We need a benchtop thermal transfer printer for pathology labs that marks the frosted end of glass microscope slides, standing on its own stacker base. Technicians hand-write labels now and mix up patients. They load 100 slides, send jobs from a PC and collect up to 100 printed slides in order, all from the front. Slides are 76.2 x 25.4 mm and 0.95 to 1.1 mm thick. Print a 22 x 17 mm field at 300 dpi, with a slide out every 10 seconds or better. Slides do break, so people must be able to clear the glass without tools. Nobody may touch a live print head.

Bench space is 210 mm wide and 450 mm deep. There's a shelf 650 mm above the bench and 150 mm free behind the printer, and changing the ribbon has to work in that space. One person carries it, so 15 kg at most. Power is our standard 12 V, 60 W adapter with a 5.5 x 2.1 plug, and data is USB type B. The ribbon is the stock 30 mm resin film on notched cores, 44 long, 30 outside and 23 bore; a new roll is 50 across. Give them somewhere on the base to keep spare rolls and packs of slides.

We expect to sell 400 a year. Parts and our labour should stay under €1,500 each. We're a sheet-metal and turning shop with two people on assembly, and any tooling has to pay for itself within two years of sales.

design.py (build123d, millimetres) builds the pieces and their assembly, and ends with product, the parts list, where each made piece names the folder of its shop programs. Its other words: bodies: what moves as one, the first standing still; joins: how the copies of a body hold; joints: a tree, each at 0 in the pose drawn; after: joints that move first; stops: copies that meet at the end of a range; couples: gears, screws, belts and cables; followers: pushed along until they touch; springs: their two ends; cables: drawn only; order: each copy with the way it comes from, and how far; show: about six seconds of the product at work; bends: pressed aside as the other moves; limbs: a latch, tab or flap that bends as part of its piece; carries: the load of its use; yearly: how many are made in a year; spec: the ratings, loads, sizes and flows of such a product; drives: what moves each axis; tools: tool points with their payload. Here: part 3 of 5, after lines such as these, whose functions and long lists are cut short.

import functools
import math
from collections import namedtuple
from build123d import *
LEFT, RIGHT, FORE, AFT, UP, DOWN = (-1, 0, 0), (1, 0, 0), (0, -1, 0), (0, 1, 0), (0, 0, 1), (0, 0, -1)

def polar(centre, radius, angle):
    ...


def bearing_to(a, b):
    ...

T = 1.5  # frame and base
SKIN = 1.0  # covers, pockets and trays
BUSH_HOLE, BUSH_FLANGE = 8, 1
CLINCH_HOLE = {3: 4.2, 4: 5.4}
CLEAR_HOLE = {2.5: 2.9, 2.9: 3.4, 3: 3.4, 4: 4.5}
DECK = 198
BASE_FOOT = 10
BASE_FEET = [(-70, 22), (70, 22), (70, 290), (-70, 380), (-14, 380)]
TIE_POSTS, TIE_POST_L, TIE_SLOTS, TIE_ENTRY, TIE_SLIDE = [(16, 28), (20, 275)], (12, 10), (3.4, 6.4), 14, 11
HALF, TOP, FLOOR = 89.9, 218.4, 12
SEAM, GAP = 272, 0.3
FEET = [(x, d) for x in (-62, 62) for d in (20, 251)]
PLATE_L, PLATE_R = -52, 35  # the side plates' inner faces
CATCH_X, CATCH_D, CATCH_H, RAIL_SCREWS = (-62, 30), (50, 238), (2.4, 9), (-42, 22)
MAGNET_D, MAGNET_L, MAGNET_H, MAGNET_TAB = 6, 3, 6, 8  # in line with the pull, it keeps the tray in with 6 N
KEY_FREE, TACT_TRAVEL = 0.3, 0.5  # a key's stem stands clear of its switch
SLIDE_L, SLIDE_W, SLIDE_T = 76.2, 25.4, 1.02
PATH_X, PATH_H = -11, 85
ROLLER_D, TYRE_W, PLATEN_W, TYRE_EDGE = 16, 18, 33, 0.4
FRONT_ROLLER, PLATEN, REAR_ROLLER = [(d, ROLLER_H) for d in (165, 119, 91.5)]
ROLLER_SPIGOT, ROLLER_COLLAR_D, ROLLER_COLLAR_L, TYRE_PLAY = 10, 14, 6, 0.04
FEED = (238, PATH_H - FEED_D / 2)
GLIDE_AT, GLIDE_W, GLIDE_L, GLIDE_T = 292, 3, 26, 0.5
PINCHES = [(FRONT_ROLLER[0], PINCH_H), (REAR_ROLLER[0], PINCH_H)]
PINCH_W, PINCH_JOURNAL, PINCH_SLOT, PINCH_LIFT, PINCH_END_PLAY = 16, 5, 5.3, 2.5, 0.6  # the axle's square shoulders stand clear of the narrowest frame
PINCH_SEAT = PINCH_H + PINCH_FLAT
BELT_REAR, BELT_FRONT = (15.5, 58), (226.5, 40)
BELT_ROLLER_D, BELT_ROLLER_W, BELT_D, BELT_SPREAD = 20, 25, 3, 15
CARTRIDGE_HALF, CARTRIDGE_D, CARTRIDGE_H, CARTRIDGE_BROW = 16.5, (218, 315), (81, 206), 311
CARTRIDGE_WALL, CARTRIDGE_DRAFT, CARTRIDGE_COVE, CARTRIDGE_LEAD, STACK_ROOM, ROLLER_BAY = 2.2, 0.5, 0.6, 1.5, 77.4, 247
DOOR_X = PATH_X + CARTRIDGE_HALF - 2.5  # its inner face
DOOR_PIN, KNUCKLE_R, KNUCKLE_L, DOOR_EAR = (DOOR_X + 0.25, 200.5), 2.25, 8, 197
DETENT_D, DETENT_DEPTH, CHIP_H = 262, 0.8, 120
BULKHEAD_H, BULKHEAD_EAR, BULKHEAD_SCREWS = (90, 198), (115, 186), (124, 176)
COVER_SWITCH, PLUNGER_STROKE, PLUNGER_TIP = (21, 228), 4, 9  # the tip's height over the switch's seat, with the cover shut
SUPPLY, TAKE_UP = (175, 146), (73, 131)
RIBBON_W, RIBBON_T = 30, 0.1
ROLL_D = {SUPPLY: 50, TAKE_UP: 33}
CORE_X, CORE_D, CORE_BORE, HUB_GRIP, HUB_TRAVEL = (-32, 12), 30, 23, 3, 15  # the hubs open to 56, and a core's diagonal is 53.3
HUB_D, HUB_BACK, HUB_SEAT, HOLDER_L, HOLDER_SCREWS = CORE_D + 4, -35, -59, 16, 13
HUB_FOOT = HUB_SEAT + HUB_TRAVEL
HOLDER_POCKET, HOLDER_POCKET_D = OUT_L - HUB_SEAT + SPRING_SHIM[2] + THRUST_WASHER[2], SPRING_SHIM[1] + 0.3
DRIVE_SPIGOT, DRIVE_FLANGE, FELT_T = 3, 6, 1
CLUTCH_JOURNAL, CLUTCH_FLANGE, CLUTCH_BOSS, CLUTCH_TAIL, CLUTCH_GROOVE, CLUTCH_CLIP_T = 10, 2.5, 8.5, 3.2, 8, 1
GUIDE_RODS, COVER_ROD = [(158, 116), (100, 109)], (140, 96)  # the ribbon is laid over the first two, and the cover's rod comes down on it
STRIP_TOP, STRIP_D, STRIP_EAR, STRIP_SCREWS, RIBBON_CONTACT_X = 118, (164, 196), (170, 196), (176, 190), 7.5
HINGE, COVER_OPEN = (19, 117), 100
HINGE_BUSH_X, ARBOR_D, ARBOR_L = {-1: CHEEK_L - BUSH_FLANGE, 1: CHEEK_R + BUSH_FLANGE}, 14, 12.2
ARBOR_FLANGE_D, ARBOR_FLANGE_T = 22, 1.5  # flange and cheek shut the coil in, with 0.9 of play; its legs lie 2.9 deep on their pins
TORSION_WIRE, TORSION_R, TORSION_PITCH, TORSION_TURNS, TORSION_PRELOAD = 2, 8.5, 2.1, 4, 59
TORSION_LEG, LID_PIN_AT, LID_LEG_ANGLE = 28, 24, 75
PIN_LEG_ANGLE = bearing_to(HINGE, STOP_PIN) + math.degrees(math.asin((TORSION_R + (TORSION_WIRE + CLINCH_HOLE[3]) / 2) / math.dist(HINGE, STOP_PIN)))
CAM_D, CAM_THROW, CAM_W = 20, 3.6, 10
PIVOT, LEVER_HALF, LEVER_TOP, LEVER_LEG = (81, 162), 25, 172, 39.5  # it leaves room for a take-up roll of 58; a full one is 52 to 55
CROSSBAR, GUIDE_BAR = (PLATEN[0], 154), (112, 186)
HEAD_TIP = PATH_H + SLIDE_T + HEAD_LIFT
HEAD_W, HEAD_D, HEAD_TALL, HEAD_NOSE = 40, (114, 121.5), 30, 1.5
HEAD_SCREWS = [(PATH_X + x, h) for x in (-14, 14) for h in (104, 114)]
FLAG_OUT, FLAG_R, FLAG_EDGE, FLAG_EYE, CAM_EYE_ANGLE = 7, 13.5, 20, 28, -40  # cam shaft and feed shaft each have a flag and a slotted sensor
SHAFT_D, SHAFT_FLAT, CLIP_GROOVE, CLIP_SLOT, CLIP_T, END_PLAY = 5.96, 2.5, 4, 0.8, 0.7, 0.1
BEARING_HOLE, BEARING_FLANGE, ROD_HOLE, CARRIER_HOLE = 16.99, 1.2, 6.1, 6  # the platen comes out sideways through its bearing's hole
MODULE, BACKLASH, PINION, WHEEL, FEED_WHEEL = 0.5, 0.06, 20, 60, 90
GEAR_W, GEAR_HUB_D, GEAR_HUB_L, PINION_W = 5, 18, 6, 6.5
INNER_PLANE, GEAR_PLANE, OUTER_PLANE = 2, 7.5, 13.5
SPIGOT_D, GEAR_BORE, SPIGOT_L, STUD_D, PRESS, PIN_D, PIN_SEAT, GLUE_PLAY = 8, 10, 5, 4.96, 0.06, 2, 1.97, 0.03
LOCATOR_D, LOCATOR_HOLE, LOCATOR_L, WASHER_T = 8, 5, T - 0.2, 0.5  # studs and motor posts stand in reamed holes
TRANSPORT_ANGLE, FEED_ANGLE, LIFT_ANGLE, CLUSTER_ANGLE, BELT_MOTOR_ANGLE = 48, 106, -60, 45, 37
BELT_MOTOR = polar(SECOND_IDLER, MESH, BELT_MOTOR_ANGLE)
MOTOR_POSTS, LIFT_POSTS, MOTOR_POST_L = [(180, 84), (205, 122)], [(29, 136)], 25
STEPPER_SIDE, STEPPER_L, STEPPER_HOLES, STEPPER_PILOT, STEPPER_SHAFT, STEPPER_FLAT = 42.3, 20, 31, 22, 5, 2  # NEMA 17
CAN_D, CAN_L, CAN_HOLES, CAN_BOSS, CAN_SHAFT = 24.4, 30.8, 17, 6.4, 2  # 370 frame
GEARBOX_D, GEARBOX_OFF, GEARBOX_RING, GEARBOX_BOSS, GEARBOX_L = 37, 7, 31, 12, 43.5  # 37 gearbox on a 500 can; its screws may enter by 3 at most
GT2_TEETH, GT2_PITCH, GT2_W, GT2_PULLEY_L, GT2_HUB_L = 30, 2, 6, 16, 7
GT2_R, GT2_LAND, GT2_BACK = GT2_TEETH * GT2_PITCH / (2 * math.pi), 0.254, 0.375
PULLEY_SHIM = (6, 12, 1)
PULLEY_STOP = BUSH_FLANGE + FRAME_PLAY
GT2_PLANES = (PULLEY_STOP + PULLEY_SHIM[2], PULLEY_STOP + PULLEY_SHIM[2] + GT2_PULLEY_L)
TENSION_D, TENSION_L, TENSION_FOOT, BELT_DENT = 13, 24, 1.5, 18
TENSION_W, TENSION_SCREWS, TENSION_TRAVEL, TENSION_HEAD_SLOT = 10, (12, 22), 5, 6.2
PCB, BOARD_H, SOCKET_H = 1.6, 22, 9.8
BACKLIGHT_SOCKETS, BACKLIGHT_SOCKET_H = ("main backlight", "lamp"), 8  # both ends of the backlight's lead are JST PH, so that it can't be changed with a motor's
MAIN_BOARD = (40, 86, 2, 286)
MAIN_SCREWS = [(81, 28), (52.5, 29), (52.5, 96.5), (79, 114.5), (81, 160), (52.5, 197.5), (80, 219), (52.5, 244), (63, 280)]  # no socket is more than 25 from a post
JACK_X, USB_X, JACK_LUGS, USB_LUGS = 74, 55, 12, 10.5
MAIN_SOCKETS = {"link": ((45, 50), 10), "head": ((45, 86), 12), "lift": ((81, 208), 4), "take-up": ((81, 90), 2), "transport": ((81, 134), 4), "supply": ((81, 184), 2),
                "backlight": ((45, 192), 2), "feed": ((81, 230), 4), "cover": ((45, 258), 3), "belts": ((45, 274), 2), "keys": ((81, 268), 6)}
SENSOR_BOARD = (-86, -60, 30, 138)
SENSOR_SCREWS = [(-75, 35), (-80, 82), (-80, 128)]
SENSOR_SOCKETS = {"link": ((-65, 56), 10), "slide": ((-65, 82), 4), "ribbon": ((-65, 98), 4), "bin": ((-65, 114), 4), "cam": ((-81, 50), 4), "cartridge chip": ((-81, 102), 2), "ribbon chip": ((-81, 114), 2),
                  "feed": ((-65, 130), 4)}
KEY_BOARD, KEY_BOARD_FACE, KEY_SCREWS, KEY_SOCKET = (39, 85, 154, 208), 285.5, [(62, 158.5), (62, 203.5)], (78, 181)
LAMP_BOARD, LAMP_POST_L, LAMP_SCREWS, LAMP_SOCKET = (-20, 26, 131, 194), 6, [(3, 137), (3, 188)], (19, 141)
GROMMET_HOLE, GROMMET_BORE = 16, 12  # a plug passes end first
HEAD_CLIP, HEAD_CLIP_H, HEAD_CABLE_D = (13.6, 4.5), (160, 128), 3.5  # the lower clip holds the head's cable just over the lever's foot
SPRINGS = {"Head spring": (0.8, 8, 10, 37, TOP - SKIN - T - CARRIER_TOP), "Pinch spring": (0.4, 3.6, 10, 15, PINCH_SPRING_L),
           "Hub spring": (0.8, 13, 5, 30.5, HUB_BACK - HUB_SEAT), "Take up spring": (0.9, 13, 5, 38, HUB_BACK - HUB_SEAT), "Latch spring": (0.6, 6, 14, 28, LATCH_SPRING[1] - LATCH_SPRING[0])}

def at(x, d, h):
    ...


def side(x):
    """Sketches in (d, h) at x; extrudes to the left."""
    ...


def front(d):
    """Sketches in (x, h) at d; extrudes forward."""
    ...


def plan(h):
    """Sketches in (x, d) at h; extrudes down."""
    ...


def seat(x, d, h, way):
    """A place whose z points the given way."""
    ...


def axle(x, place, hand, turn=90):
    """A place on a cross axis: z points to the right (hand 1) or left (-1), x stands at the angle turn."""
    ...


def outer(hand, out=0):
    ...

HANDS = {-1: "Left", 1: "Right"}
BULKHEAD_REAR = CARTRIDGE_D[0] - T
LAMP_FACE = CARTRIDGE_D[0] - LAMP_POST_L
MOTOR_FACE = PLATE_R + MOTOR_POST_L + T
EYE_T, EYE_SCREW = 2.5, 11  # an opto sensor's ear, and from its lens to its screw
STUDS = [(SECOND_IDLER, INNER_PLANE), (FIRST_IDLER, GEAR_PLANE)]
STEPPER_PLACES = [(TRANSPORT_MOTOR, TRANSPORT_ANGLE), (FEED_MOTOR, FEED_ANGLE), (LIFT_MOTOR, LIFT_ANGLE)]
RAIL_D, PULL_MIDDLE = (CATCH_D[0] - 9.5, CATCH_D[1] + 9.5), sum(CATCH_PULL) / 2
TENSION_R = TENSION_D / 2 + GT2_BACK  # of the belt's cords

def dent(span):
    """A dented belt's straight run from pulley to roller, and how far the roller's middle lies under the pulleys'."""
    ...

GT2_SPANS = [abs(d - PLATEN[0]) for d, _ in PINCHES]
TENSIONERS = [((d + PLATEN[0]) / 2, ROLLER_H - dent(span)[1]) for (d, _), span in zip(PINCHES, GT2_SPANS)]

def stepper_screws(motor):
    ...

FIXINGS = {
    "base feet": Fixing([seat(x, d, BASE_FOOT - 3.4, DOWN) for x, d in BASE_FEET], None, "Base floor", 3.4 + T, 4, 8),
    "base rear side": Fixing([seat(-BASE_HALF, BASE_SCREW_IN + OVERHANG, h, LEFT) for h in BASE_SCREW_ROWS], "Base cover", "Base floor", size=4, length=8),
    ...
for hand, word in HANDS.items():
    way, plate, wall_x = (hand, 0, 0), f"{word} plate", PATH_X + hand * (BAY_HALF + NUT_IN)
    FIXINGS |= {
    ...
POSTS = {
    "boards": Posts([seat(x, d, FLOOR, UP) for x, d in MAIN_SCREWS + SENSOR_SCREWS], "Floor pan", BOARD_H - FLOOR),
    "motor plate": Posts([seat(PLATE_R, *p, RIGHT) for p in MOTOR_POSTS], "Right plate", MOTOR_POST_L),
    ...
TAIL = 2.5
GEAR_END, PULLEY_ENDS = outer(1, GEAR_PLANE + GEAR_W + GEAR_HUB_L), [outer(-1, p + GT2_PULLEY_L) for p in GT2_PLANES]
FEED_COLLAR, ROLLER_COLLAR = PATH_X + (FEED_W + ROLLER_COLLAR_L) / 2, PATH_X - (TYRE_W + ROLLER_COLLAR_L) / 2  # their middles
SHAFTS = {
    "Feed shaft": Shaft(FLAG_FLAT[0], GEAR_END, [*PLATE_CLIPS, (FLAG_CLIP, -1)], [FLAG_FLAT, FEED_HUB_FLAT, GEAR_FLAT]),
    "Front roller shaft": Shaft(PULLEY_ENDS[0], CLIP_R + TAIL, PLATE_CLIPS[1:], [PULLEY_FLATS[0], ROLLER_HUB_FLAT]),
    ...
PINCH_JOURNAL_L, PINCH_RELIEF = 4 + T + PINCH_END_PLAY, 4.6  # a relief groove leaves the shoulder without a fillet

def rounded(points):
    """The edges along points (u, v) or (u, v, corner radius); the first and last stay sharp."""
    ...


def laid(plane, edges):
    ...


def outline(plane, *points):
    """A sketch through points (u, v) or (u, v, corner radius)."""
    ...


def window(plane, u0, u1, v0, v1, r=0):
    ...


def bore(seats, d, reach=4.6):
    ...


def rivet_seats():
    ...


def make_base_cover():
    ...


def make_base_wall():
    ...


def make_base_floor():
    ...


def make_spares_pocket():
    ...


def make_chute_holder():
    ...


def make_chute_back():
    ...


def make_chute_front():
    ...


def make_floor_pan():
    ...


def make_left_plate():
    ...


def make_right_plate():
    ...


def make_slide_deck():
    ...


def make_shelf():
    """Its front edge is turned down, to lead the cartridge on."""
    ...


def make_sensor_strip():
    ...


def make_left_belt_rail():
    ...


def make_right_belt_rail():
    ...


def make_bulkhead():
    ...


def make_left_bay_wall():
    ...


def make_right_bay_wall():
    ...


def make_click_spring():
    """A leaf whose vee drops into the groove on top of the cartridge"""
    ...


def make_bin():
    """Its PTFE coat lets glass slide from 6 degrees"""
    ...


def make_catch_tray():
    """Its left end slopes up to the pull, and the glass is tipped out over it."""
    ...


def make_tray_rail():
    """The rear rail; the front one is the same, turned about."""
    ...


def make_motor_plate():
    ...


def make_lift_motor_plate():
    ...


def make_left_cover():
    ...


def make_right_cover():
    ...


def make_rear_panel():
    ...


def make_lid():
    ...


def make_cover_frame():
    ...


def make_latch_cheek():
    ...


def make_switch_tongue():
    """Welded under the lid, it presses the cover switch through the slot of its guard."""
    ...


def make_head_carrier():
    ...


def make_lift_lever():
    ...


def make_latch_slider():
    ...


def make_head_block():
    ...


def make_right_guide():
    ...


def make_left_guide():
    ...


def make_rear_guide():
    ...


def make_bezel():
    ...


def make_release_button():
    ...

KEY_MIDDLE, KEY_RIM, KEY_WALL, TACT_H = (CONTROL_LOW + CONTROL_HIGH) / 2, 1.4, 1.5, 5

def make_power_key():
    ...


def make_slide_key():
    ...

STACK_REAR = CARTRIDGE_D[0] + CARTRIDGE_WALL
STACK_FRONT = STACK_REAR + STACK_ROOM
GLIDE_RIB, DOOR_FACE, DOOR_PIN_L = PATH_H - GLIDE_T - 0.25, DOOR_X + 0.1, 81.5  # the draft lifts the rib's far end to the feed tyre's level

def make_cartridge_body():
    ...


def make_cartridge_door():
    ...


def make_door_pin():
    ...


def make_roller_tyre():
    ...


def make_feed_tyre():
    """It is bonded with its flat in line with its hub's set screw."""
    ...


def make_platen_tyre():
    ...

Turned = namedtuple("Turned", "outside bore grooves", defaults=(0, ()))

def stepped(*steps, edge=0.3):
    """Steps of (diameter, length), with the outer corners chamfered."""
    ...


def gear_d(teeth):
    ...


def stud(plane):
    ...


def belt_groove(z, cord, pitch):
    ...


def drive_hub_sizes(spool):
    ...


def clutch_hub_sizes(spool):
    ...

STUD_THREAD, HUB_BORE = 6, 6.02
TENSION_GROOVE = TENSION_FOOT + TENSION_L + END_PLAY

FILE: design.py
CLUTCH_FACE = CLUTCH_TAIL + DRIVE_SPIGOT + DRIVE_FLANGE + FELT_T
CLUTCH_CLIP = CLUTCH_TAIL - 2 * END_PLAY - CLUTCH_CLIP_T
TURNED = {
    "Drive gear": Turned(stepped((gear_d(WHEEL), GEAR_W), edge=0), GEAR_BORE),
    "Feed gear": Turned(stepped((gear_d(FEED_WHEEL), GEAR_W), edge=0), GEAR_BORE),
    "Gear hub": Turned(stepped((GEAR_BORE + PRESS, GEAR_W), (GEAR_HUB_D, GEAR_HUB_L)), HUB_BORE),
    "Idler gear": Turned(stepped((gear_d(WHEEL), GEAR_W), edge=0), SPIGOT_D),
    "Motor pinion": Turned(stepped((gear_d(PINION), PINION_W), edge=0), 2 * STEPPER_FLAT),
    "Idler pinion": Turned(stepped((SPIGOT_D + PRESS, SPIGOT_L), (gear_d(PINION), PINION_W), edge=0), 5),
    "Belt pinion": Turned(stepped((gear_d(PINION), PINION_W), edge=0), CAN_SHAFT + GLUE_PLAY),
    "Short stud": stud(INNER_PLANE),
    "Long stud": stud(GEAR_PLANE),
    "Motor post": Turned(stepped((STUD_D, LOCATOR_L), (LOCATOR_D, MOTOR_POST_L - T), (STUD_D, LOCATOR_L))),
    "Belt roller": Turned(stepped((BELT_ROLLER_D, BELT_ROLLER_W)), HUB_BORE, [belt_groove((BELT_ROLLER_W + a * BELT_SPREAD) / 2, BELT_D, BELT_ROLLER_D) for a in (-1, 1)]),
    "Pinch roller": Turned(stepped((ROLLER_D, PINCH_W)), 6.1),
    "Hub holder": Turned(stepped((HUB_D, 3), (18, HOLDER_L - 3)), 6.1),
    "Sprung hub": Turned(stepped((11, HUB_BACK - HUB_FOOT), (HUB_D, CORE_X[0] - HUB_BACK + HUB_GRIP)), 5.97),
    "Drive hub": drive_hub_sizes(SUPPLY),
    "Take up drive hub": drive_hub_sizes(TAKE_UP),
    "Clutch hub": clutch_hub_sizes(SUPPLY),
    "Take up clutch hub": clutch_hub_sizes(TAKE_UP),
    "Hinge bush": Turned(stepped((BUSH_HOLE + PRESS, T + BUSH_FLANGE), (ARBOR_D, ARBOR_L), (ARBOR_FLANGE_D, ARBOR_FLANGE_T)), 6.1),  # pressed in, it closes to 6.04
    "Roller hub": Turned(stepped((ROLLER_SPIGOT, TYRE_W), (ROLLER_COLLAR_D, ROLLER_COLLAR_L)), HUB_BORE),
    "Pulley spacer": Turned(stepped((PULLEY_SHIM[1], GT2_PLANES[1] - PULLEY_STOP)), 6.1),
    "Tension stud": Turned(stepped((TENSION_W - 1, TENSION_FOOT), (SHAFT_D, TENSION_L + END_PLAY + TAIL)), 0, [(TENSION_GROOVE, TENSION_GROOVE + CLIP_SLOT, CLIP_GROOVE / 2)]),
    "Tension roller": Turned(stepped((TENSION_D, TENSION_L)), 6.1),
    "Cam": Turned(stepped((CAM_D, CAM_W))),
}
ROLLER_SCREW_Z = TYRE_W + ROLLER_COLLAR_L / 2
HUB_SCREW_Z, HUB_PIN_R, HUB_PIN_L, CAM_PIN_L = CLUTCH_FACE + CLUTCH_FLANGE + CLUTCH_BOSS / 2, (CORE_D + CORE_BORE) / 4, 8, 12


def section(turned):
    r = turned.bore / 2
    return outline(Plane.XZ, (r, 0), *turned.outside, (r, turned.outside[-1][1]))


def cut_grooves(grooves):
    for start, end, floor in grooves:
        revolve(window(Plane.XZ, floor, 30, start, end), Axis.Z, mode=Mode.SUBTRACT)


def plain(name):
    with BuildPart() as piece:
        revolve(section(TURNED[name]), Axis.Z)
        cut_grooves(TURNED[name].grooves)
    return piece.part


def radial(z, d, length, start=0):
    with Locations(Plane((start, 0, z), z_dir=(1, 0, 0))):
        Cylinder(d / 2, length, align=(Align.CENTER, Align.CENTER, Align.MIN), mode=Mode.SUBTRACT)


def tooth_gaps(teeth, z):
    """A ring with the gaps between involute teeth of 20 degrees; one tooth stands on x."""
    pitch, pressure = MODULE * teeth / 2, math.radians(20)
    base, root, tip = pitch * math.cos(pressure), pitch - 1.25 * MODULE, pitch + MODULE + 0.05

    def half(r):
        roll = math.acos(min(base / r, 1))
        return math.degrees((math.pi * MODULE / 2 - BACKLASH) / (2 * pitch) + math.tan(pressure) - pressure - math.tan(roll) + roll)
    start, edges = max(base, root), []
    for k in range(teeth):
        a, b = 360 * k / teeth, 360 * (k + 1) / teeth
        for sign in (-1, 1):
            edges.append(Edge.make_three_point_arc(*[polar((0, 0), r, a + sign * half(r)) for r in (start, pitch, tip)]))
            if start > root:
                edges.append(Edge.make_line(*[polar((0, 0), r, a + sign * half(start)) for r in (root, start)]))
        edges += [Edge.make_line(*[polar((0, 0), tip, a + sign * half(tip)) for sign in (-1, 1)]), Edge.make_line(polar((0, 0), root, a + half(start)), polar((0, 0), root, b - half(start)))]
    return Pos(0, 0, z) * Face(Wire.make_circle(tip + 1), [Wire(edges)])


def gear(name, teeth, z=0, width=GEAR_W):
    with BuildPart() as wheel:
        revolve(section(TURNED[name]), Axis.Z)
        extrude(tooth_gaps(teeth, z), width, dir=UP, mode=Mode.SUBTRACT)
    return wheel.part


def make_drive_gear():
    return gear("Drive gear", WHEEL)


def make_feed_gear():
    return gear("Feed gear", FEED_WHEEL)


def make_idler_gear():
    return gear("Idler gear", WHEEL)


def make_gear_hub():
    with BuildPart() as hub:
        add(plain("Gear hub"))
        radial(GEAR_W + GEAR_HUB_L / 2, 3, GEAR_HUB_D)
    return hub.part


def make_motor_pinion():
    """It slides on to the stepper's D shaft, and is bedded in retaining compound."""
    blank = gear("Motor pinion", PINION, width=PINION_W)
    with BuildPart() as pinion:
        add(blank)
        with BuildSketch():
            Circle((STEPPER_SHAFT + GLUE_PLAY) / 2)
            with Locations((STEPPER_FLAT + GLUE_PLAY / 2, 0)):
                Rectangle(2, STEPPER_SHAFT, align=(Align.MIN, Align.CENTER), mode=Mode.SUBTRACT)
        extrude(amount=PINION_W, mode=Mode.SUBTRACT)
    return pinion.part


def make_idler_pinion():
    return gear("Idler pinion", PINION, SPIGOT_L, PINION_W)


def make_belt_pinion():
    return gear("Belt pinion", PINION, width=PINION_W)


def make_belt_roller():
    with BuildPart() as wheel:
        add(plain("Belt roller"))
        radial(BELT_ROLLER_W / 2, 3, BELT_ROLLER_D)
    return wheel.part


def make_pinch_roller():
    return plain("Pinch roller")


def make_hinge_bush():
    return plain("Hinge bush")


def make_roller_hub():
    with BuildPart() as hub:
        add(plain("Roller hub"))
        radial(ROLLER_SCREW_Z, 3, ROLLER_COLLAR_D)
    return hub.part


def make_pulley_spacer():
    return plain("Pulley spacer")


def make_tension_roller():
    return plain("Tension roller")


def idler_stud(name):
    with BuildPart() as pin:
        add(plain(name))
        bore([Location()], 3, STUD_THREAD)
    return pin.part


def make_short_stud():
    return idler_stud("Short stud")


def make_long_stud():
    return idler_stud("Long stud")


def make_tension_stud():
    return idler_stud("Tension stud")


def make_motor_post():
    with BuildPart() as pillar:
        add(plain("Motor post"))
        bore([Location(), Pos(0, 0, TURNED["Motor post"].outside[-1][1])], 3, STUD_THREAD)
    return pillar.part


def make_hub_holder():
    with BuildPart() as holder:
        revolve(section(TURNED["Hub holder"]), Axis.Z)
        bore([Location()], HOLDER_POCKET_D, HOLDER_POCKET)
        with PolarLocations(HOLDER_SCREWS, 2):
            Hole(CLEAR_HOLE[3] / 2)
    return holder.part

CUP_D = CORE_D + 0.5


def make_sprung_hub():
    with BuildPart() as hub:
        revolve(section(TURNED["Sprung hub"]), Axis.Z)
        bore([Pos(0, 0, CORE_X[0] - HUB_FOOT + HUB_GRIP)], CUP_D, HUB_GRIP)
    return hub.part


def drive_hub(name):
    with BuildPart() as hub:
        revolve(section(TURNED[name]), Axis.Z)
        with PolarLocations(HUB_PIN_R, 2):
            Hole(PIN_SEAT / 2)
    return hub.part


def make_drive_hub():
    return drive_hub("Drive hub")


def make_take_up_drive_hub():
    return drive_hub("Take up drive hub")


def clutch_hub(name):
    with BuildPart() as hub:
        add(plain(name))
        radial(HUB_SCREW_Z, 3, GEAR_HUB_D)
    return hub.part


def make_clutch_hub():
    return clutch_hub("Clutch hub")


def make_take_up_clutch_hub():
    return clutch_hub("Take up clutch hub")


def make_cam():
    with BuildPart() as cam:
        revolve(section(TURNED["Cam"]), Axis.Z)
        bore([Pos(-CAM_THROW, 0, 0)], HUB_BORE, CAM_W)
        radial(CAM_W / 2, PIN_D, 2 * CAM_D, -CAM_D)
    return cam.part


def shaft_profile(name):
    """A shaft as a turned piece, with z = 0 at its left end."""
    s = SHAFTS[name]
    length, grooves = s.right - s.left, [(*sorted((x - s.left, x - s.left + hand * CLIP_SLOT)), CLIP_GROOVE / 2) for x, hand in s.clips]
    if name == "Pinch axle":
        end = [*stepped((PINCH_JOURNAL, PINCH_JOURNAL_L))[:2], (PINCH_JOURNAL / 2, PINCH_JOURNAL_L), (s.d / 2, PINCH_JOURNAL_L)]
        reliefs = [(z, z + CLIP_SLOT, PINCH_RELIEF / 2) for z in (PINCH_JOURNAL_L - CLIP_SLOT, length - PINCH_JOURNAL_L)]
        return Turned([*end, *[(r, length - z) for r, z in end[::-1]]], 0, grooves + reliefs)
    return Turned(stepped((s.d, length), edge=0.4), 0, grooves)


def shaft(name):
    s, profile = SHAFTS[name], shaft_profile(name)
    with BuildPart() as rod:
        revolve(section(profile), Axis.Z)
        cut_grooves(profile.grooves)
        for start, end in s.flats:
            extrude(window(Plane.XY.offset(start - s.left), s.flat, 4, -4, 4), end - start, mode=Mode.SUBTRACT)
        for x in s.pins:
            radial(x - s.left, PIN_SEAT, 2 * s.d, -s.d)
    return rod.part


def make_feed_shaft():
    return shaft("Feed shaft")


def make_front_roller_shaft():
    return shaft("Front roller shaft")


def make_platen_shaft():
    return shaft("Platen shaft")


def make_rear_roller_shaft():
    return shaft("Rear roller shaft")


def make_belt_drive_shaft():
    return shaft("Belt drive shaft")


def make_belt_idler_shaft():
    return shaft("Belt idler shaft")


def make_cam_shaft():
    return shaft("Cam shaft")


def make_guide_rod():
    return shaft("Guide rod")


def make_carrier_bar():
    return shaft("Carrier bar")


def make_lever_pivot():
    return shaft("Lever pivot")


def make_hub_spindle():
    return shaft("Hub spindle")


def make_pinch_axle():
    return shaft("Pinch axle")


def coil(name):
    wire, across, _, _, fitted = SPRINGS[name]
    with BuildPart() as spring:
        revolve(window(Plane.XZ, across / 2 - wire, across / 2, 0, fitted), Axis.Z)
    return spring.part


def make_head_spring():
    return coil("Head spring")


def make_pinch_spring():
    return coil("Pinch spring")


def make_hub_spring():
    return coil("Hub spring")


def make_take_up_spring():
    return coil("Take up spring")


def make_latch_spring():
    return coil("Latch spring")


TORSION_WRAP = 360 * TORSION_TURNS + PIN_LEG_ANGLE + 180 - LID_LEG_ANGLE


def torsion_points(hand):
    """A cover spring's wire: the tip between the plate's pins, the coil's two ends, and the tip between the cover's pins."""
    outside = HINGE_BUSH_X[hand] - hand * (T + BUSH_FLANGE + TORSION_WIRE / 2 + 0.4)
    inside = outside - hand * TORSION_PITCH * TORSION_WRAP / 360
    start, end = polar(HINGE, TORSION_R, PIN_LEG_ANGLE - 90), polar(HINGE, TORSION_R, LID_LEG_ANGLE + 90)
    return (outside, *polar(start, TORSION_LEG, PIN_LEG_ANGLE)), (outside, *start), (inside, *end), (inside, *polar(end, TORSION_LEG, LID_LEG_ANGLE))


def cover_spring(hand):
    pin_tip, start, end, lid_tip = [at(*p) for p in torsion_points(hand)]
    r, (left, right) = TORSION_WIRE / 2, sorted((start.X, end.X))
    with BuildPart() as spring:
        with BuildSketch(side(right + r + 0.05)):
            with Locations(HINGE):
                Circle(TORSION_R + r + 0.05)
                Circle(TORSION_R - r - 0.05, mode=Mode.SUBTRACT)
        extrude(amount=right - left + 2 * r + 0.1)
        for root, tip in ((start, pin_tip), (end, lid_tip)):
            with BuildSketch(Plane(root, z_dir=tip - root)):
                Circle(r)
            extrude(amount=(tip - root).length)
    return spring.part


def make_left_cover_spring():
    return cover_spring(-1)


def make_right_cover_spring():
    return cover_spring(1)


# Circuit boards: each lies on its own z = 0, with x and y as the frame's x and -d (upright boards: x and h)
def board(u0, u1, v0, v1, screws):
    with BuildPart() as bare:
        extrude(window(Plane.XY, u0, u1, v0, v1, 1), PCB)
        bore([Pos(*p) for p in screws], 3.2)
    return bare.part


def lying(edges, screws):
    return board(*edges[:2], -edges[3], -edges[2], [(x, -d) for x, d in screws])


def make_main_board():
    with BuildPart() as main:
        add(lying(MAIN_BOARD, MAIN_SCREWS))
        with BuildSketch(plan(PCB)):  # for the lugs of the two sockets
            with Locations(*[(USB_X + a * 6, USB_LUGS) for a in (-1, 1)]):
                Circle(1.15)
            with Locations(*[(JACK_X, JACK_LUGS + a * 3) for a in (-1, 1)]):
                SlotOverall(3, 1)
            with Locations((JACK_X - 4.7, JACK_LUGS)):
                SlotOverall(3, 1, rotation=90)
        extrude(amount=PCB, mode=Mode.SUBTRACT)
    return main.part


def make_sensor_board():
    return lying(SENSOR_BOARD, SENSOR_SCREWS)


def make_key_board():
    return board(*KEY_BOARD, KEY_SCREWS)


def make_lamp_board():
    return board(*LAMP_BOARD, LAMP_SCREWS)


# Bought parts
def spun(*points):
    revolve(outline(Plane.XZ, *points), Axis.Z)


def lathe_part(*points):
    with BuildPart() as piece:
        spun(*points)
    return piece.part


def hex_socket(top, flats, depth):
    with BuildSketch(Plane.XY.offset(top), mode=Mode.PRIVATE) as socket:
        RegularPolygon(flats / 2, 6, major_radius=False)
    extrude(socket.sketch, -depth, mode=Mode.SUBTRACT)


def make_button_screw(length):
    with BuildPart() as screw:
        spun((0, -length), (1.15, -length), (1.5, 0.36 - length), (1.5, 0), (2.85, 0), (2.85, 0.3), (2.1, 1.3, 2), (1.2, 1.65), (0, 1.65))
        hex_socket(1.65, 2, 1.1)
    return screw.part


def make_pan_screw(d, length, head, high, point):
    with BuildPart() as screw:
        spun((0, -length), (d / 2 - point * 0.5, -length), (d / 2, point - length), (d / 2, 0), (head / 2, 0), (head / 2, high * 0.85, high * 0.55), (d / 3, high), (0, high))
        with Locations(Pos(0, 0, high), Pos(0, 0, high) * Rot(0, 0, 90)):
            Box(d, d / 5, high, mode=Mode.SUBTRACT)
    return screw.part


def make_set_screw(d, length):
    with BuildPart() as screw:
        spun((0, -length), (0.38 * d, -length), (d / 2, 0.12 * d - length), (d / 2, 0), (0, 0))
        hex_socket(0, d / 2, d / 2)
    return screw.part


def make_clinch_nut(size):
    across, high = {3: (6.3, 1.5), 4: (7.9, 2)}[size]
    shank = CLINCH_HOLE[size] / 2
    return lathe_part((size / 2, -0.9), (shank, -0.9), (shank, 0), (across / 2, 0), (across / 2, high), (size / 2, high))


def make_sleeve(bore_d, across, length):
    return lathe_part((bore_d / 2, 0), (across / 2, 0), (across / 2, length), (bore_d / 2, length))


def make_clip(groove=CLIP_GROOVE, across=9, t=CLIP_T):
    neck, mouth = 0.425 * groove, 0.6 * groove
    with BuildPart() as clip:
        with BuildSketch():
            Circle(across / 2)
            Circle(groove / 2, mode=Mode.SUBTRACT)
            Polygon((0, -neck), (groove / 2, -neck), (across / 2 + 0.5, -mouth), (across / 2 + 0.5, mouth), (groove / 2, neck), (0, neck), align=None, mode=Mode.SUBTRACT)
        extrude(amount=t)
    return clip.part


def make_tie_post(length):
    """A hexagon spacer, 5.5 across flats, with an M3 stud and an M3 hole."""
    with BuildPart() as spacer:
        with BuildSketch():
            RegularPolygon(5.5 / 2, 6, major_radius=False, rotation=30)
        extrude(amount=length)
        spun((0, -STUD_THREAD), (1.2, -STUD_THREAD), (1.5, 0.3 - STUD_THREAD), (1.5, 0), (0, 0))
        bore([Pos(0, 0, length)], 3, STUD_THREAD)
    return spacer.part


def make_knurled_nut():
    return lathe_part((1.5, 0), (3, 0), (3, 3.9), (6, 3.9), (6, 6.9), (1.5, 6.9))


def make_magnet():
    return lathe_part((0, 0), *stepped((MAGNET_D, MAGNET_L), edge=0.15), (0, MAGNET_L))


def make_thin_nut():
    with BuildPart() as nut:
        with BuildSketch():
            RegularPolygon(6.5, 6, major_radius=False)
            Circle(4, mode=Mode.SUBTRACT)
        extrude(amount=4)
    return nut.part


def make_rivet():
    grip = T + SKIN
    return lathe_part((0, 0.9), (1, 0.9), (1, 1.3), (2.2, 1.1, 3), (3.35, 0.45), (3.35, 0), (1.6, 0), (1.6, -grip), (2.3, -grip), (2.3, -grip - 1.8, 0.8), (1.4, -grip - 3), (0, -grip - 3))


def make_foot(high):
    return lathe_part((2.15, 0), (10, 0), (8.5, -high, 1), (4.5, -high), (4.5, -3.4), (2.15, -3.4))


def make_bush():
    return lathe_part((3, -3), (3.7, -3), (BUSH_HOLE / 2, -2.5), (BUSH_HOLE / 2, 0), (6, 0), (6, BUSH_FLANGE), (3, BUSH_FLANGE))


def make_bearing_outer():
    return lathe_part((4.85, BEARING_FLANGE - 6), (8.5, BEARING_FLANGE - 6), (8.5, 0), (9.5, 0), (9.5, BEARING_FLANGE), (7.2, BEARING_FLANGE), (7.2, 0.9), (4.85, 0.9))


def make_bearing_inner():
    return lathe_part((3, BEARING_FLANGE - 6), (4.8, BEARING_FLANGE - 6), (4.8, BEARING_FLANGE), (3, BEARING_FLANGE))


def make_grommet():
    r, hole = GROMMET_BORE / 2, GROMMET_HOLE / 2
    return lathe_part((r, -T - 2), (hole + 1.5, -T - 2, 1), (hole + 1.5, -T), (hole, -T), (hole, 0), (hole + 1.5, 0), (hole + 1.5, 2, 1), (r, 2))


def make_saddle():
    with BuildPart() as saddle:
        extrude(window(Plane.XY, -7, 7, -7, 7, 1), 1.5)
        extrude(window(Plane.XZ, -6.2, 6.2, 1, 31, 1), 2, both=True)
        extrude(window(Plane.XZ, -5, 5, 2.7, 29.8, 0.5), 2, both=True, mode=Mode.SUBTRACT)
    return saddle.part


def make_cable_clip():
    high = HEAD_CLIP[1] - SKIN
    with BuildPart() as clip:
        extrude(window(Plane.XY, -7, 7, -7, 7, 1), 1)
        extrude(outline(Plane.XZ, (-3, 0.5), (3, 0.5), (3, high + 3, 2.5), (-3, high + 3, 2.5)), 3, both=True)
        bore([Plane.XZ.location * Pos(0, high)], HEAD_CABLE_D)
    return clip.part


def flatted_shaft(d, over_flat, low, end, flat):
    with BuildPart() as rod:
        spun((0, low), (d / 2, low), (d / 2, end - 0.4), (d / 2 - 0.4, end), (0, end))
        extrude(window(Plane.XY.offset(end - flat), over_flat - d / 2, d, -d, d), flat, mode=Mode.SUBTRACT)
    return rod.part


STEPPER_TAPS = stepper_screws((0, 0))
CAN_TAPS = [(a * CAN_HOLES / 2, 0) for a in (-1, 1)]
GEARBOX_TAPS = [polar((GEARBOX_OFF, 0), GEARBOX_RING / 2, a) for a in (0, 120, 240)]


def make_stepper():
    with BuildPart() as motor:
        with Locations((0, 0, -STEPPER_L / 2)):
            Box(STEPPER_SIDE, STEPPER_SIDE, STEPPER_L)
        chamfer(motor.edges().filter_by(Axis.Z), 4.5)
        spun((0, 0), (STEPPER_PILOT / 2, 0), (STEPPER_PILOT / 2, 2), (0, 2))
        bore([Location()], 5.1, 7)
        bore([Pos(*p) for p in STEPPER_TAPS], 3, 4.5)
    return motor.part


def make_stepper_shaft():
    return flatted_shaft(STEPPER_SHAFT, STEPPER_SHAFT / 2 + STEPPER_FLAT, -6.8, 22, 15)


def make_can_motor():
    with BuildPart() as motor:
        spun((0, -CAN_L - 1.5), (3.2, -CAN_L - 1.5), (3.2, -CAN_L), (CAN_D / 2, -CAN_L), (CAN_D / 2, 0, 1), (CAN_BOSS / 2, 0), (CAN_BOSS / 2, 1.7), (0, 1.7))
        bore([Location()], CAN_SHAFT + 0.1, 8)
        bore([Pos(*p) for p in CAN_TAPS], 3, 3.5)
    return motor.part


def make_can_shaft():
    return lathe_part((0, -7.8), (CAN_SHAFT / 2, -7.8), (CAN_SHAFT / 2, 10.3), (0.8, 10.5), (0, 10.5))


def make_gear_motor():
    with BuildPart() as motor:
        with Locations((GEARBOX_OFF, 0, -12)):
            Cylinder(GEARBOX_D / 2, 24)
        with Locations((GEARBOX_OFF, 0, -GEARBOX_L / 2)):
            Cylinder(16, GEARBOX_L)
        spun((0, 0), (GEARBOX_BOSS / 2, 0), (GEARBOX_BOSS / 2, 6), (0, 6))
        bore([Location()], 6.06, 6)
        bore([Pos(*p) for p in GEARBOX_TAPS], 3, 3.5)
    return motor.part


def make_gear_motor_shaft():
    return flatted_shaft(6, 5.5, -5.9, 21, 12)


def make_timing_pulley():
    rim = GT2_R - GT2_LAND
    with BuildPart() as pulley:
        spun((3, 0), (8, 0), (8, GT2_HUB_L), (11, GT2_HUB_L), (11, GT2_HUB_L + 1), (rim, GT2_HUB_L + 1), (rim, GT2_PULLEY_L - 1), (11, GT2_PULLEY_L - 1), (11, GT2_PULLEY_L), (3, GT2_PULLEY_L))
        with BuildSketch(Plane.XY.offset(GT2_HUB_L + 1)):
            with PolarLocations(rim, GT2_TEETH, 180 / GT2_TEETH):
                Rectangle(1.5, 1.3)
        extrude(amount=GT2_PULLEY_L - GT2_HUB_L - 2, mode=Mode.SUBTRACT)
        radial(GT2_HUB_L / 2, 4, 9)  # the set screw on the flat; its second one isn't drawn
    return pulley.part


def make_timing_belt(span):
    """Straight along its top, and dented from below by its tension roller."""
    (run, below), angle = dent(span), BELT_DENT
    wraps = [((span, 0), GT2_R, 90, -90 - angle, span), ((span / 2, -below), -TENSION_R, -90 - angle, angle - 90, run), ((0, 0), GT2_R, angle - 90, -270, run)]  # each after a straight run
    arcs = [abs(r * math.radians(end - start)) for _, r, start, end, _ in wraps]

    def spot(s, out):
        for (centre, r, start, _, straight), arc in zip(wraps, arcs):
            if s < straight:
                return polar(polar(centre, r + out, start), straight - s, start + 90)
            if s < straight + arc:
                return polar(centre, r + out, start - math.degrees((s - straight) / r))
            s -= straight + arc
    count = round((span + 2 * run + sum(arcs)) / GT2_PITCH)
    teeth = [spot((k + 0.5) * GT2_PITCH + u, -GT2_LAND - deep) for k in range(count) for u, deep in ((-0.62, 0), (-0.35, 0.7), (0.35, 0.7), (0.62, 0))]
    back = [[polar(centre, r + GT2_BACK, a) for a in (start, (start + end) / 2, end)] for centre, r, start, end, _ in wraps]
    with BuildPart() as belt:
        with BuildSketch():
            with BuildLine():
                for before, arc in zip([back[-1], *back], back):
                    Line(before[2], arc[0])
                    ThreePointArc(*arc)
            make_face()
            Polygon(*teeth[::-1], align=None, mode=Mode.SUBTRACT)
        extrude(amount=GT2_W / 2, both=True)
    return belt.part


def make_round_belt(cord, d1, d2, span):
    lean = math.degrees(math.acos((d1 - d2) / 2 / span))
    a, b = [[polar(c, d / 2, s * lean) for s in (1, -1)] for c, d in (((0, 0), d1), ((span, 0), d2))]
    with BuildPart() as belt:
        with BuildLine() as loop:
            Line(a[0], b[0])
            ThreePointArc(b[0], (span + d2 / 2, 0), b[1])
            Line(b[1], a[1])
            ThreePointArc(a[1], (-d1 / 2, 0), a[0])
        with BuildSketch(Plane(a[0], z_dir=Vector(b[0]) - Vector(a[0]))):
            Circle(cord / 2)
        sweep(path=loop.wire())
    return belt.part


def make_ribbon_roll(spool):
    length, start = CORE_X[1] - CORE_X[0], PATH_X - RIBBON_W / 2 - CORE_X[0]
    core, roll = CORE_D / 2, ROLL_D[spool] / 2
    with BuildPart() as ribbon:
        spun((0, 0), (core, 0), (core, start), (roll, start), (roll, start + RIBBON_W), (core, start + RIBBON_W), (core, length), (CORE_BORE / 2, length), (CORE_BORE / 2, 2), (0, 2))
        with Locations((0, 0, length)):
            Box(CORE_D + 1, PIN_D + 0.1, 6, mode=Mode.SUBTRACT)  # drive notches
    return ribbon.part


HEAD_NOSE_AT = (PLATEN[0], HEAD_TIP + HEAD_NOSE)


def make_ribbon_web():
    """The film from roll to roll: over a rod, under a rod, under the head, and over a rod."""
    rod = SHAFT_D / 2
    wraps = [(SUPPLY, -ROLL_D[SUPPLY] / 2), (GUIDE_RODS[0], rod), (COVER_ROD, -rod), (HEAD_NOSE_AT, -HEAD_NOSE), (GUIDE_RODS[1], rod), (TAKE_UP, -ROLL_D[TAKE_UP] / 2)]
    wraps = [(centre, r + math.copysign(RIBBON_T / 2, r)) for centre, r in wraps]
    normals = [bearing_to(a, b) - 90 - math.degrees(math.asin((rb - ra) / math.dist(a, b))) for (a, ra), (b, rb) in zip(wraps, wraps[1:])]
    normals = [normals[0] + 20, *normals, normals[-1] - 20]
    edges, ends = [], []
    for shift in (RIBBON_T / 2, -RIBBON_T / 2):
        arcs = [[polar(centre, r + shift, a + ((b - a + 180) % 360 - 180) * f) for f in (0, 0.5, 1)] for (centre, r), a, b in zip(wraps, normals, normals[1:])]
        edges += [Edge.make_three_point_arc(*arc) for arc in arcs] + [Edge.make_line(a[2], b[0]) for a, b in zip(arcs, arcs[1:])]
        ends.append((arcs[0][0], arcs[-1][2]))
    with BuildPart() as film:
        extrude(laid(side(PATH_X + RIBBON_W / 2), edges + [Edge.make_line(*pair) for pair in zip(*ends)]), RIBBON_W)
    return film.part


def make_thermal_head():
    (rear, fore), a, b = HEAD_D, polar(HEAD_NOSE_AT, HEAD_NOSE, -152), polar(HEAD_NOSE_AT, HEAD_NOSE, -60)
    shoulders = (rear, a[1] + (a[0] - rear) * math.tan(math.radians(62))), (fore, b[1] + (fore - b[0]) * math.tan(math.radians(30)))
    edges = [Edge.make_three_point_arc(a, (PLATEN[0], HEAD_TIP), b), *rounded([b, shoulders[1], (fore, HEAD_TIP + HEAD_TALL), (rear, HEAD_TIP + HEAD_TALL), shoulders[0], a])]
    with BuildPart() as head:
        extrude(laid(side(PATH_X + HEAD_W / 2), edges), HEAD_W)
        extrude(window(plan(HEAD_TIP + HEAD_TALL + 7), PATH_X - 12, PATH_X + 12, rear + 0.5, rear + 5.5), 7)  # its plug
        bore([seat(x, fore, h, FORE) for x, h in HEAD_SCREWS], 3, 6)
    return head.part


def make_slide():
    with BuildPart() as glass:
        Box(SLIDE_W, SLIDE_L, SLIDE_T, align=(Align.CENTER, Align.CENTER, Align.MIN))
        chamfer(glass.edges().filter_by(Axis.Z), 1)
    return glass.part


def eared(*blocks, half=4):
    """A small unit on a screwed ear: blocks of (x0, x1, y0, y1, z0, z1), with the ear's top on z = 0."""
    with BuildPart() as unit:
        for x0, x1, y0, y1, z0, z1 in ((-half, half, -4, 4, -EYE_T, 0), *blocks):
            extrude(window(Plane.XY.offset(z0), x0, x1, y0, y1), z1 - z0)
        bore([Location()], 3.2, EYE_T)
    return unit.part


def make_reflex_sensor():
    return eared((5.5, 19, -4, 4, -6.5, 1), half=5.5)


def make_slot_sensor():
    return eared((4, 13, -4, 4, -EYE_T, 10), (13, 19, -2.5, 2.5, -EYE_T, FLAG_OUT - EYE_T - 1), (13, 19, -2.5, 2.5, FLAG_OUT + T - EYE_T + 1, 10))


def make_ribbon_contact():
    """Its two pins run on the core's contact rings, between the film and the drive notches."""
    reach = SUPPLY[1] - CORE_D / 2 - STRIP_TOP - EYE_T
    return eared((-3, 3, 4, 18, -EYE_T, reach - 3), (-2.5, -1.5, 13.5, 14.5, reach - 3, reach), (-0.5, 0.5, 13.5, 14.5, reach - 3, reach), half=3)


CHIP_T = 0.6
CHIP_FACE = CARTRIDGE_D[0] + (DOOR_X - PATH_X) * math.tan(math.radians(CARTRIDGE_DRAFT))


def make_cartridge_contact():
    tip = BULKHEAD_REAR - EYE_T - CHIP_FACE + CHIP_T
    return eared((4, 30, -1, 10, -EYE_T, 0), (21.5, 26.5, 3.5, 8.5, -EYE_T - 0.4, -EYE_T), (23.5, 24.5, 4, 5, tip, -EYE_T), (23.5, 24.5, 7, 8, tip, -EYE_T))


def block(width, length, high):
    with BuildPart() as piece:
        Box(width, length, high, align=(Align.CENTER, Align.CENTER, Align.MIN))
    return piece.part


def make_socket(ways):
    """A JST XH header with its plug in it."""
    length = (ways - 1) * 2.5 + 4.9
    with BuildPart() as socket:
        Box(5.75, length, 7, align=(Align.CENTER, Align.CENTER, Align.MIN))
        Box(4.1, length - 1, SOCKET_H, align=(Align.CENTER, Align.CENTER, Align.MIN))
    return socket.part


def make_backlight_socket():
    """A JST PH header of two ways with its plug in it."""
    with BuildPart() as socket:
        Box(4.5, 5.9, 6, align=(Align.CENTER, Align.CENTER, Align.MIN))
        Box(3.5, 5.8, BACKLIGHT_SOCKET_H, align=(Align.CENTER, Align.CENTER, Align.MIN))
    return socket.part


def make_power_socket():
    with BuildPart() as jack:
        extrude(window(front(0.8 + SKIN - 0.6), -4.5, 4.5, 0, 11), 14)
        bore([seat(0, 0, 6.5, AFT)], 6.3, 10)  # for a 5.5 x 2.1 plug
        with Locations(seat(0, 6.5, 6.5, AFT)):
            Cylinder(1, 7)
    return jack.part


def make_usb_socket():
    with BuildPart() as usb:
        extrude(window(front(0.2), -6, 6, 0, 11), 16)
        extrude(outline(front(0), (-4.2, 1.6), (4.2, 1.6), (4.2, 7.8), (2.7, 9.4), (-2.7, 9.4), (-4.2, 7.8)), 9, mode=Mode.SUBTRACT)  # USB type B
        extrude(window(front(1), -2.7, 2.7, 3.9, 7), 8)
    return usb.part


def make_tact_switch():
    with BuildPart() as switch:
        Box(6, 6, 3.5, align=(Align.CENTER, Align.CENTER, Align.MIN))
        bore([Pos(0, 0, 3.5)], 3.6, 2.5)
    return switch.part


def make_tact_plunger():
    return lathe_part((0, 1 + TACT_TRAVEL), (1.75, 1 + TACT_TRAVEL), (1.75, TACT_H), (0, TACT_H))


def make_key_lamp():
    return lathe_part((0, 0), (2.2, 0), (2.2, 13), (1.5, 13), (1.5, 18.3, 1.4), (0, 18.3))


PLUNGER_SEAT = BULKHEAD_H[1]


def make_plunger_barrel():
    return lathe_part((0, -18), (3.2, -18), (3.2, -8), (4, -8), (4, 0), (6, 0), (6, 2), (4, 2), (4, 8), (2.05, 8), (2.05, 6), (2.8, 6), (2.8, -1.6), (0, -1.6))


def make_plunger_pin():
    return lathe_part((0, 0.5), (2.7, 0.5), (2.7, 6 - PLUNGER_STROKE), (2, 6 - PLUNGER_STROKE), (2, PLUNGER_TIP), (0, PLUNGER_TIP))


def make_switch_guard():
    """Pressed on to the switch's neck, it keeps the free plunger 4 deep in a slot too narrow for a finger."""
    neck = (8 - PRESS) / 2
    with BuildPart() as guard:
        spun((neck, 2), (6, 2), (6, 17), (0, 17), (0, 13.5), (2.2, 13.5), (2.2, 8.2), (neck, 8.2))
        extrude(window(Plane.XY.offset(7), -1.5, 1.5, -7, 7), 11, mode=Mode.SUBTRACT)
    return guard.part


# Where the copies lie
PRINTER = Pos(0, 0, DECK)
BUSHED = {"feed": FEED, "front": FRONT_ROLLER, "rear": REAR_ROLLER, "belt front": BELT_FRONT, "belt rear": BELT_REAR, "hinge": HINGE}
SPOOLS = {"supply": SUPPLY, "take-up": TAKE_UP}
FRONT_TURN, REAR_TURN = 90 - 7 * 360 / GT2_TEETH, 90 + math.degrees(-GT2_SPANS[1] % GT2_PITCH / GT2_R)
SHAFT_COPIES = {"Feed shaft-1": (FEED, 90), "Front roller shaft-1": (FRONT_ROLLER, FRONT_TURN), "Platen shaft-1": (PLATEN, 90), "Rear roller shaft-1": (REAR_ROLLER, REAR_TURN), "Belt drive shaft-1": (BELT_FRONT, 90),
                "Belt idler shaft-1": (BELT_REAR, 90), "Cam shaft-1": (HINGE, -90), **{f"Guide rod-{k + 1}": (p, 90) for k, p in enumerate(GUIDE_RODS)}, "Carrier bar-1": (CROSSBAR, 90), "Carrier bar-2": (GUIDE_BAR, 90), "Carrier bar-3": (COVER_ROD, 90),
                "Lever pivot-1": (PIVOT, 90), "Hub spindle-1": (SUPPLY, 90), "Hub spindle-2": (TAKE_UP, 90), "Pinch axle-1": (PINCHES[0], 90), "Pinch axle-2": (PINCHES[1], 90)}
CLIPS = [(copy, axle(x, place, hand, -90)) for copy, (place, _) in SHAFT_COPIES.items() for x, hand in SHAFTS[copy.rpartition("-")[0]].clips]
CLIPS += [(f"stud {k + 1}", axle(outer(-1, plane + SPIGOT_L + PINION_W + END_PLAY), place, -1, -90)) for k, (place, plane) in enumerate(STUDS)]
CLIPS += [(f"tension stud {k + 1}", axle(outer(-1, T + TENSION_GROOVE), place, -1, -90)) for k, place in enumerate(TENSIONERS)]
DRIVE_GEARS = [axle(outer(1, GEAR_PLANE), PLATEN, 1), axle(outer(1, GEAR_PLANE), HINGE, 1, -90), axle(outer(-1, OUTER_PLANE), BELT_FRONT, -1)]
FEED_GEAR = axle(outer(1, GEAR_PLANE), FEED, 1)
CAM = axle(PATH_X - CAM_W / 2, (HINGE[0], HINGE[1] - CAM_THROW), 1, -90)
DRIVE_HUBS = [axle(CORE_X[1] - DRIVE_SPIGOT, s, 1) for s in SPOOLS.values()]
CLUTCH_HUBS = [hub * Pos(0, 0, -CLUTCH_TAIL) for hub in DRIVE_HUBS]
ROLLER_HUBS = [axle(FEED_COLLAR - ROLLER_SCREW_Z, FEED, 1), *[axle(ROLLER_COLLAR + ROLLER_SCREW_Z, place, -1, turn) for place, turn in ((FRONT_ROLLER, FRONT_TURN), (REAR_ROLLER, REAR_TURN))]]
GT2_BELT_X = [outer(-1, plane + (GT2_PULLEY_L - GT2_HUB_L) / 2) for plane in GT2_PLANES]
PULLEYS = [axle(PULLEY_ENDS[k], place, 1, turn) for k, place, turn in ((0, PLATEN, 90), (1, PLATEN, 90), (0, FRONT_ROLLER, FRONT_TURN), (1, REAR_ROLLER, REAR_TURN))]
BELT_ROLLERS = [axle(PATH_X - BELT_ROLLER_W / 2, p, 1) for p in (BELT_FRONT, BELT_REAR)]
STEPPERS = [axle(MOTOR_FACE, m, -1) for m, _ in STEPPER_PLACES]
CAN_MOTOR = axle(PLATE_L, BELT_MOTOR, -1, BELT_MOTOR_ANGLE + 90)
HALF_TOOTH = 180 + 180 / PINION
EYES = [FIXINGS[name].seats[0] * Rot(0, 0, turn) for name, turn in (("slide eye", 180), ("bin eye", -90), ("ribbon eye", 0))]
WASHERS = [("Washer", name, s * Pos(0, 0, -WASHER_T)) for name in ("studs", "locator feet", "motor locators", "lift locators") for s in FIXINGS[name].seats]
IDLER_TURNS = [(CLUSTER_ANGLE, BELT_MOTOR_ANGLE), (0, CLUSTER_ANGLE)]  # of each idler's pinion and gear
SOCKETS = [(f"main {name}", ways, Pos(x, -d, BOARD_H + PCB)) for name, ((x, d), ways) in MAIN_SOCKETS.items()] + [(f"sensor {name}", ways, Pos(x, -d, BOARD_H + PCB)) for name, ((x, d), ways) in SENSOR_SOCKETS.items()]
SOCKETS += [("key", 6, seat(KEY_SOCKET[0], KEY_BOARD_FACE - PCB, KEY_SOCKET[1], AFT)), ("lamp", 2, seat(LAMP_SOCKET[0], LAMP_FACE - PCB, LAMP_SOCKET[1], AFT))]
WORK_SLIDE, RETURN_SLIDE = (STACK_REAR + STACK_FRONT) / 2, 45  # their middles: in d, and along the belts
SCREW_NAMES = {(3, 4): "Screw M3x4", (3, 5): "Screw M3x5", (3, 6): "Screw M3x6", (3, 8): "Screw M3x8", (3, 10): "Screw M3x10", (3, 14): "Screw M3x14", (4, 8): "Pan screw", (2.9, 9.5): "Tapping screw"}


def home(name):
    return Location() if name.startswith("base") else PRINTER


SCREWS = [(SCREW_NAMES[f.size, f.length], name, home(name) * s) for name, f in FIXINGS.items() for s in f.seats]
NUTS = [(f"Clinch nut M{f.size}", f.into, home(name) * s * Pos(0, 0, -f.grip) * Rot(180, 0, 0)) for name, f in FIXINGS.items() if f.into for s in f.seats]
STANDOFFS = [(f"Standoff M3x{p.length}", name, PRINTER * s) for name, p in POSTS.items() for s in p.seats]


def spread(table, kind, piece):
    return [place * piece for name, _, place in table if name == kind]


def placed(places, piece):
    return [PRINTER * place * piece for place in places]


def shafts(name, piece):
    return placed([axle(SHAFTS[name].left, place, 1, turn) for copy, (place, turn) in SHAFT_COPIES.items() if copy.startswith(name)], piece)


def grub(place, z, length):
    """A set screw that bears on the flat of the shaft in a hub."""
    return place * Plane((SHAFT_FLAT + length, 0, z), z_dir=(1, 0, 0)).location


def belt_on(x, first, second):
    return axle(x, first, -1, bearing_to(first, second))


if __name__ == "__main__":
    assembly = Compound(children=[
        Location() * make_base_floor(),  # Base floor-1
        Location() * make_base_wall(),  # Base wall-1
        Location() * make_base_cover(),  # Base cover-1
        Location() * make_spares_pocket(),  # Spares pocket-1
        Location() * make_chute_holder(),  # Chute holder-1

        Location() * make_chute_back(),  # Chute back-1
        Location() * make_chute_front(),  # Chute front-1
        *[s * rivet for rivet in [make_rivet()] for s in rivet_seats()],  # Rivet
        *[Pos(x, -d, BASE_FOOT) * foot for foot in [make_foot(BASE_FOOT)] for x, d in BASE_FEET],  # Base foot
        *placed([Pos(x, -d, FLOOR) for x, d in FEET], make_foot(FLOOR)),  # Foot
        PRINTER * seat(*TIE_POSTS[0], TIE_POST_L[0], DOWN) * make_tie_post(TIE_POST_L[0]),  # Tie post-1
        PRINTER * seat(*TIE_POSTS[1], TIE_POST_L[1], DOWN) * make_tie_post(TIE_POST_L[1]),  # Short tie post-1
        *placed([seat(*place, h, UP) for place, h in zip(TIE_POSTS, (FLOOR + T, TIE_POST_L[1]))], make_knurled_nut()),  # Tie nut
        PRINTER * make_floor_pan(),  # Floor pan-1
        PRINTER * make_left_plate(),  # Left plate-1
        PRINTER * make_right_plate(),  # Right plate-1
        *placed([Location(), Pos(sum(RAIL_SCREWS), -sum(CATCH_D), 0) * Rot(0, 0, 180)], make_tray_rail()),  # Tray rail
        PRINTER * make_catch_tray(),  # Catch tray-1
        PRINTER * seat(CATCH_X[1], PULL_MIDDLE, MAGNET_H, RIGHT) * make_magnet(),  # Tray magnet-1
        PRINTER * make_bin(),  # Bin-1
        PRINTER * make_left_belt_rail(),  # Left belt rail-1
        PRINTER * make_right_belt_rail(),  # Right belt rail-1
        PRINTER * make_slide_deck(),  # Slide deck-1
        PRINTER * make_right_guide(),  # Right guide-1
        PRINTER * make_left_guide(),  # Left guide-1
        PRINTER * make_rear_guide(),  # Rear guide-1
        PRINTER * make_shelf(),  # Shelf-1
        PRINTER * make_bulkhead(),  # Bulkhead-1
        PRINTER * make_left_bay_wall(),  # Left bay wall-1
        PRINTER * make_right_bay_wall(),  # Right bay wall-1
        PRINTER * make_click_spring(),  # Click spring-1
        PRINTER * make_sensor_strip(),  # Sensor strip-1
        PRINTER * make_motor_plate(),  # Motor plate-1
        PRINTER * make_lift_motor_plate(),  # Lift motor plate-1
        PRINTER * make_left_cover(),  # Left cover-1
        PRINTER * make_right_cover(),  # Right cover-1
        PRINTER * make_rear_panel(),  # Rear panel-1
        PRINTER * make_lid(),  # Lid-1
        PRINTER * make_cover_frame(),  # Cover frame-1
        PRINTER * make_latch_cheek(),  # Latch cheek-1
        PRINTER * make_switch_tongue(),  # Switch tongue-1
        PRINTER * make_head_carrier(),  # Head carrier-1
        PRINTER * make_head_block(),  # Head block-1
        PRINTER * make_thermal_head(),  # Thermal head-1
        PRINTER * make_lift_lever(),  # Lift lever-1
        PRINTER * make_latch_slider(),  # Latch slider-1
        PRINTER * make_bezel(),  # Bezel-1
        PRINTER * make_release_button(),  # Release button-1
        PRINTER * make_power_key(),  # Power key-1
        PRINTER * make_slide_key(),  # Slide key-1
        PRINTER * make_cartridge_body(),  # Cartridge body-1
        PRINTER * make_cartridge_door(),  # Cartridge door-1
        PRINTER * seat(DOOR_PIN[0], CARTRIDGE_D[0] + GAP, DOOR_PIN[1], FORE) * make_door_pin(),  # Door pin-1
        PRINTER * seat(DOOR_X, GLIDE_AT, GLIDE_RIB, UP) * Rot(0, CARTRIDGE_DRAFT, 0) * Pos(PATH_X - DOOR_X, 0) * block(GLIDE_L, GLIDE_W, GLIDE_T),  # Glide strip-1
        PRINTER * seat(PATH_X, CHIP_FACE, CHIP_H, AFT) * Rot(0, -CARTRIDGE_DRAFT, 0) * block(5, 5, CHIP_T),  # Memory chip-1
        *shafts("Feed shaft", make_feed_shaft()),  # Feed shaft
        *shafts("Front roller shaft", make_front_roller_shaft()),  # Front roller shaft
        *shafts("Platen shaft", make_platen_shaft()),  # Platen shaft
        *shafts("Rear roller shaft", make_rear_roller_shaft()),  # Rear roller shaft
        *shafts("Belt drive shaft", make_belt_drive_shaft()),  # Belt drive shaft
        *shafts("Belt idler shaft", make_belt_idler_shaft()),  # Belt idler shaft
        *shafts("Cam shaft", make_cam_shaft()),  # Cam shaft
        *shafts("Guide rod", make_guide_rod()),  # Guide rod
        *shafts("Carrier bar", make_carrier_bar()),  # Carrier bar
        *shafts("Lever pivot", make_lever_pivot()),  # Lever pivot
        *shafts("Hub spindle", make_hub_spindle()),  # Hub spindle
        *shafts("Pinch axle", make_pinch_axle()),  # Pinch axle
        *placed([place for _, place in CLIPS], make_clip()),  # Clip
        *placed([axle(outer(hand), p, hand) for p in BUSHED.values() for hand in HANDS], make_bush()),  # Bush
        *placed([axle(outer(hand), PLATEN, hand) for hand in HANDS], make_bearing_outer()),  # Bearing outer ring
        *placed([axle(outer(hand), PLATEN, hand) for hand in HANDS], make_bearing_inner()),  # Bearing inner ring
        *placed([axle(PATH_X, p, 1) for p in (FRONT_ROLLER, REAR_ROLLER)], make_roller_tyre()),  # Roller tyre
        PRINTER * axle(PATH_X, FEED, 1) * make_feed_tyre(),  # Feed tyre-1
        *placed(ROLLER_HUBS, make_roller_hub()),  # Roller hub
        *placed([grub(hub, ROLLER_SCREW_Z, 4) for hub in ROLLER_HUBS], make_set_screw(3, 4)),  # Roller screw
        PRINTER * axle(PATH_X, PLATEN, 1) * make_platen_tyre(),  # Platen tyre-1
        *placed([axle(PATH_X - PINCH_W / 2, p, 1) for p in PINCHES], make_pinch_roller()),  # Pinch roller
        *placed([seat(outer(hand, -T / 2), d, PINCH_SEAT, UP) for d, _ in PINCHES for hand in HANDS], make_pinch_spring()),  # Pinch spring
        *placed(BELT_ROLLERS, make_belt_roller()),  # Belt roller
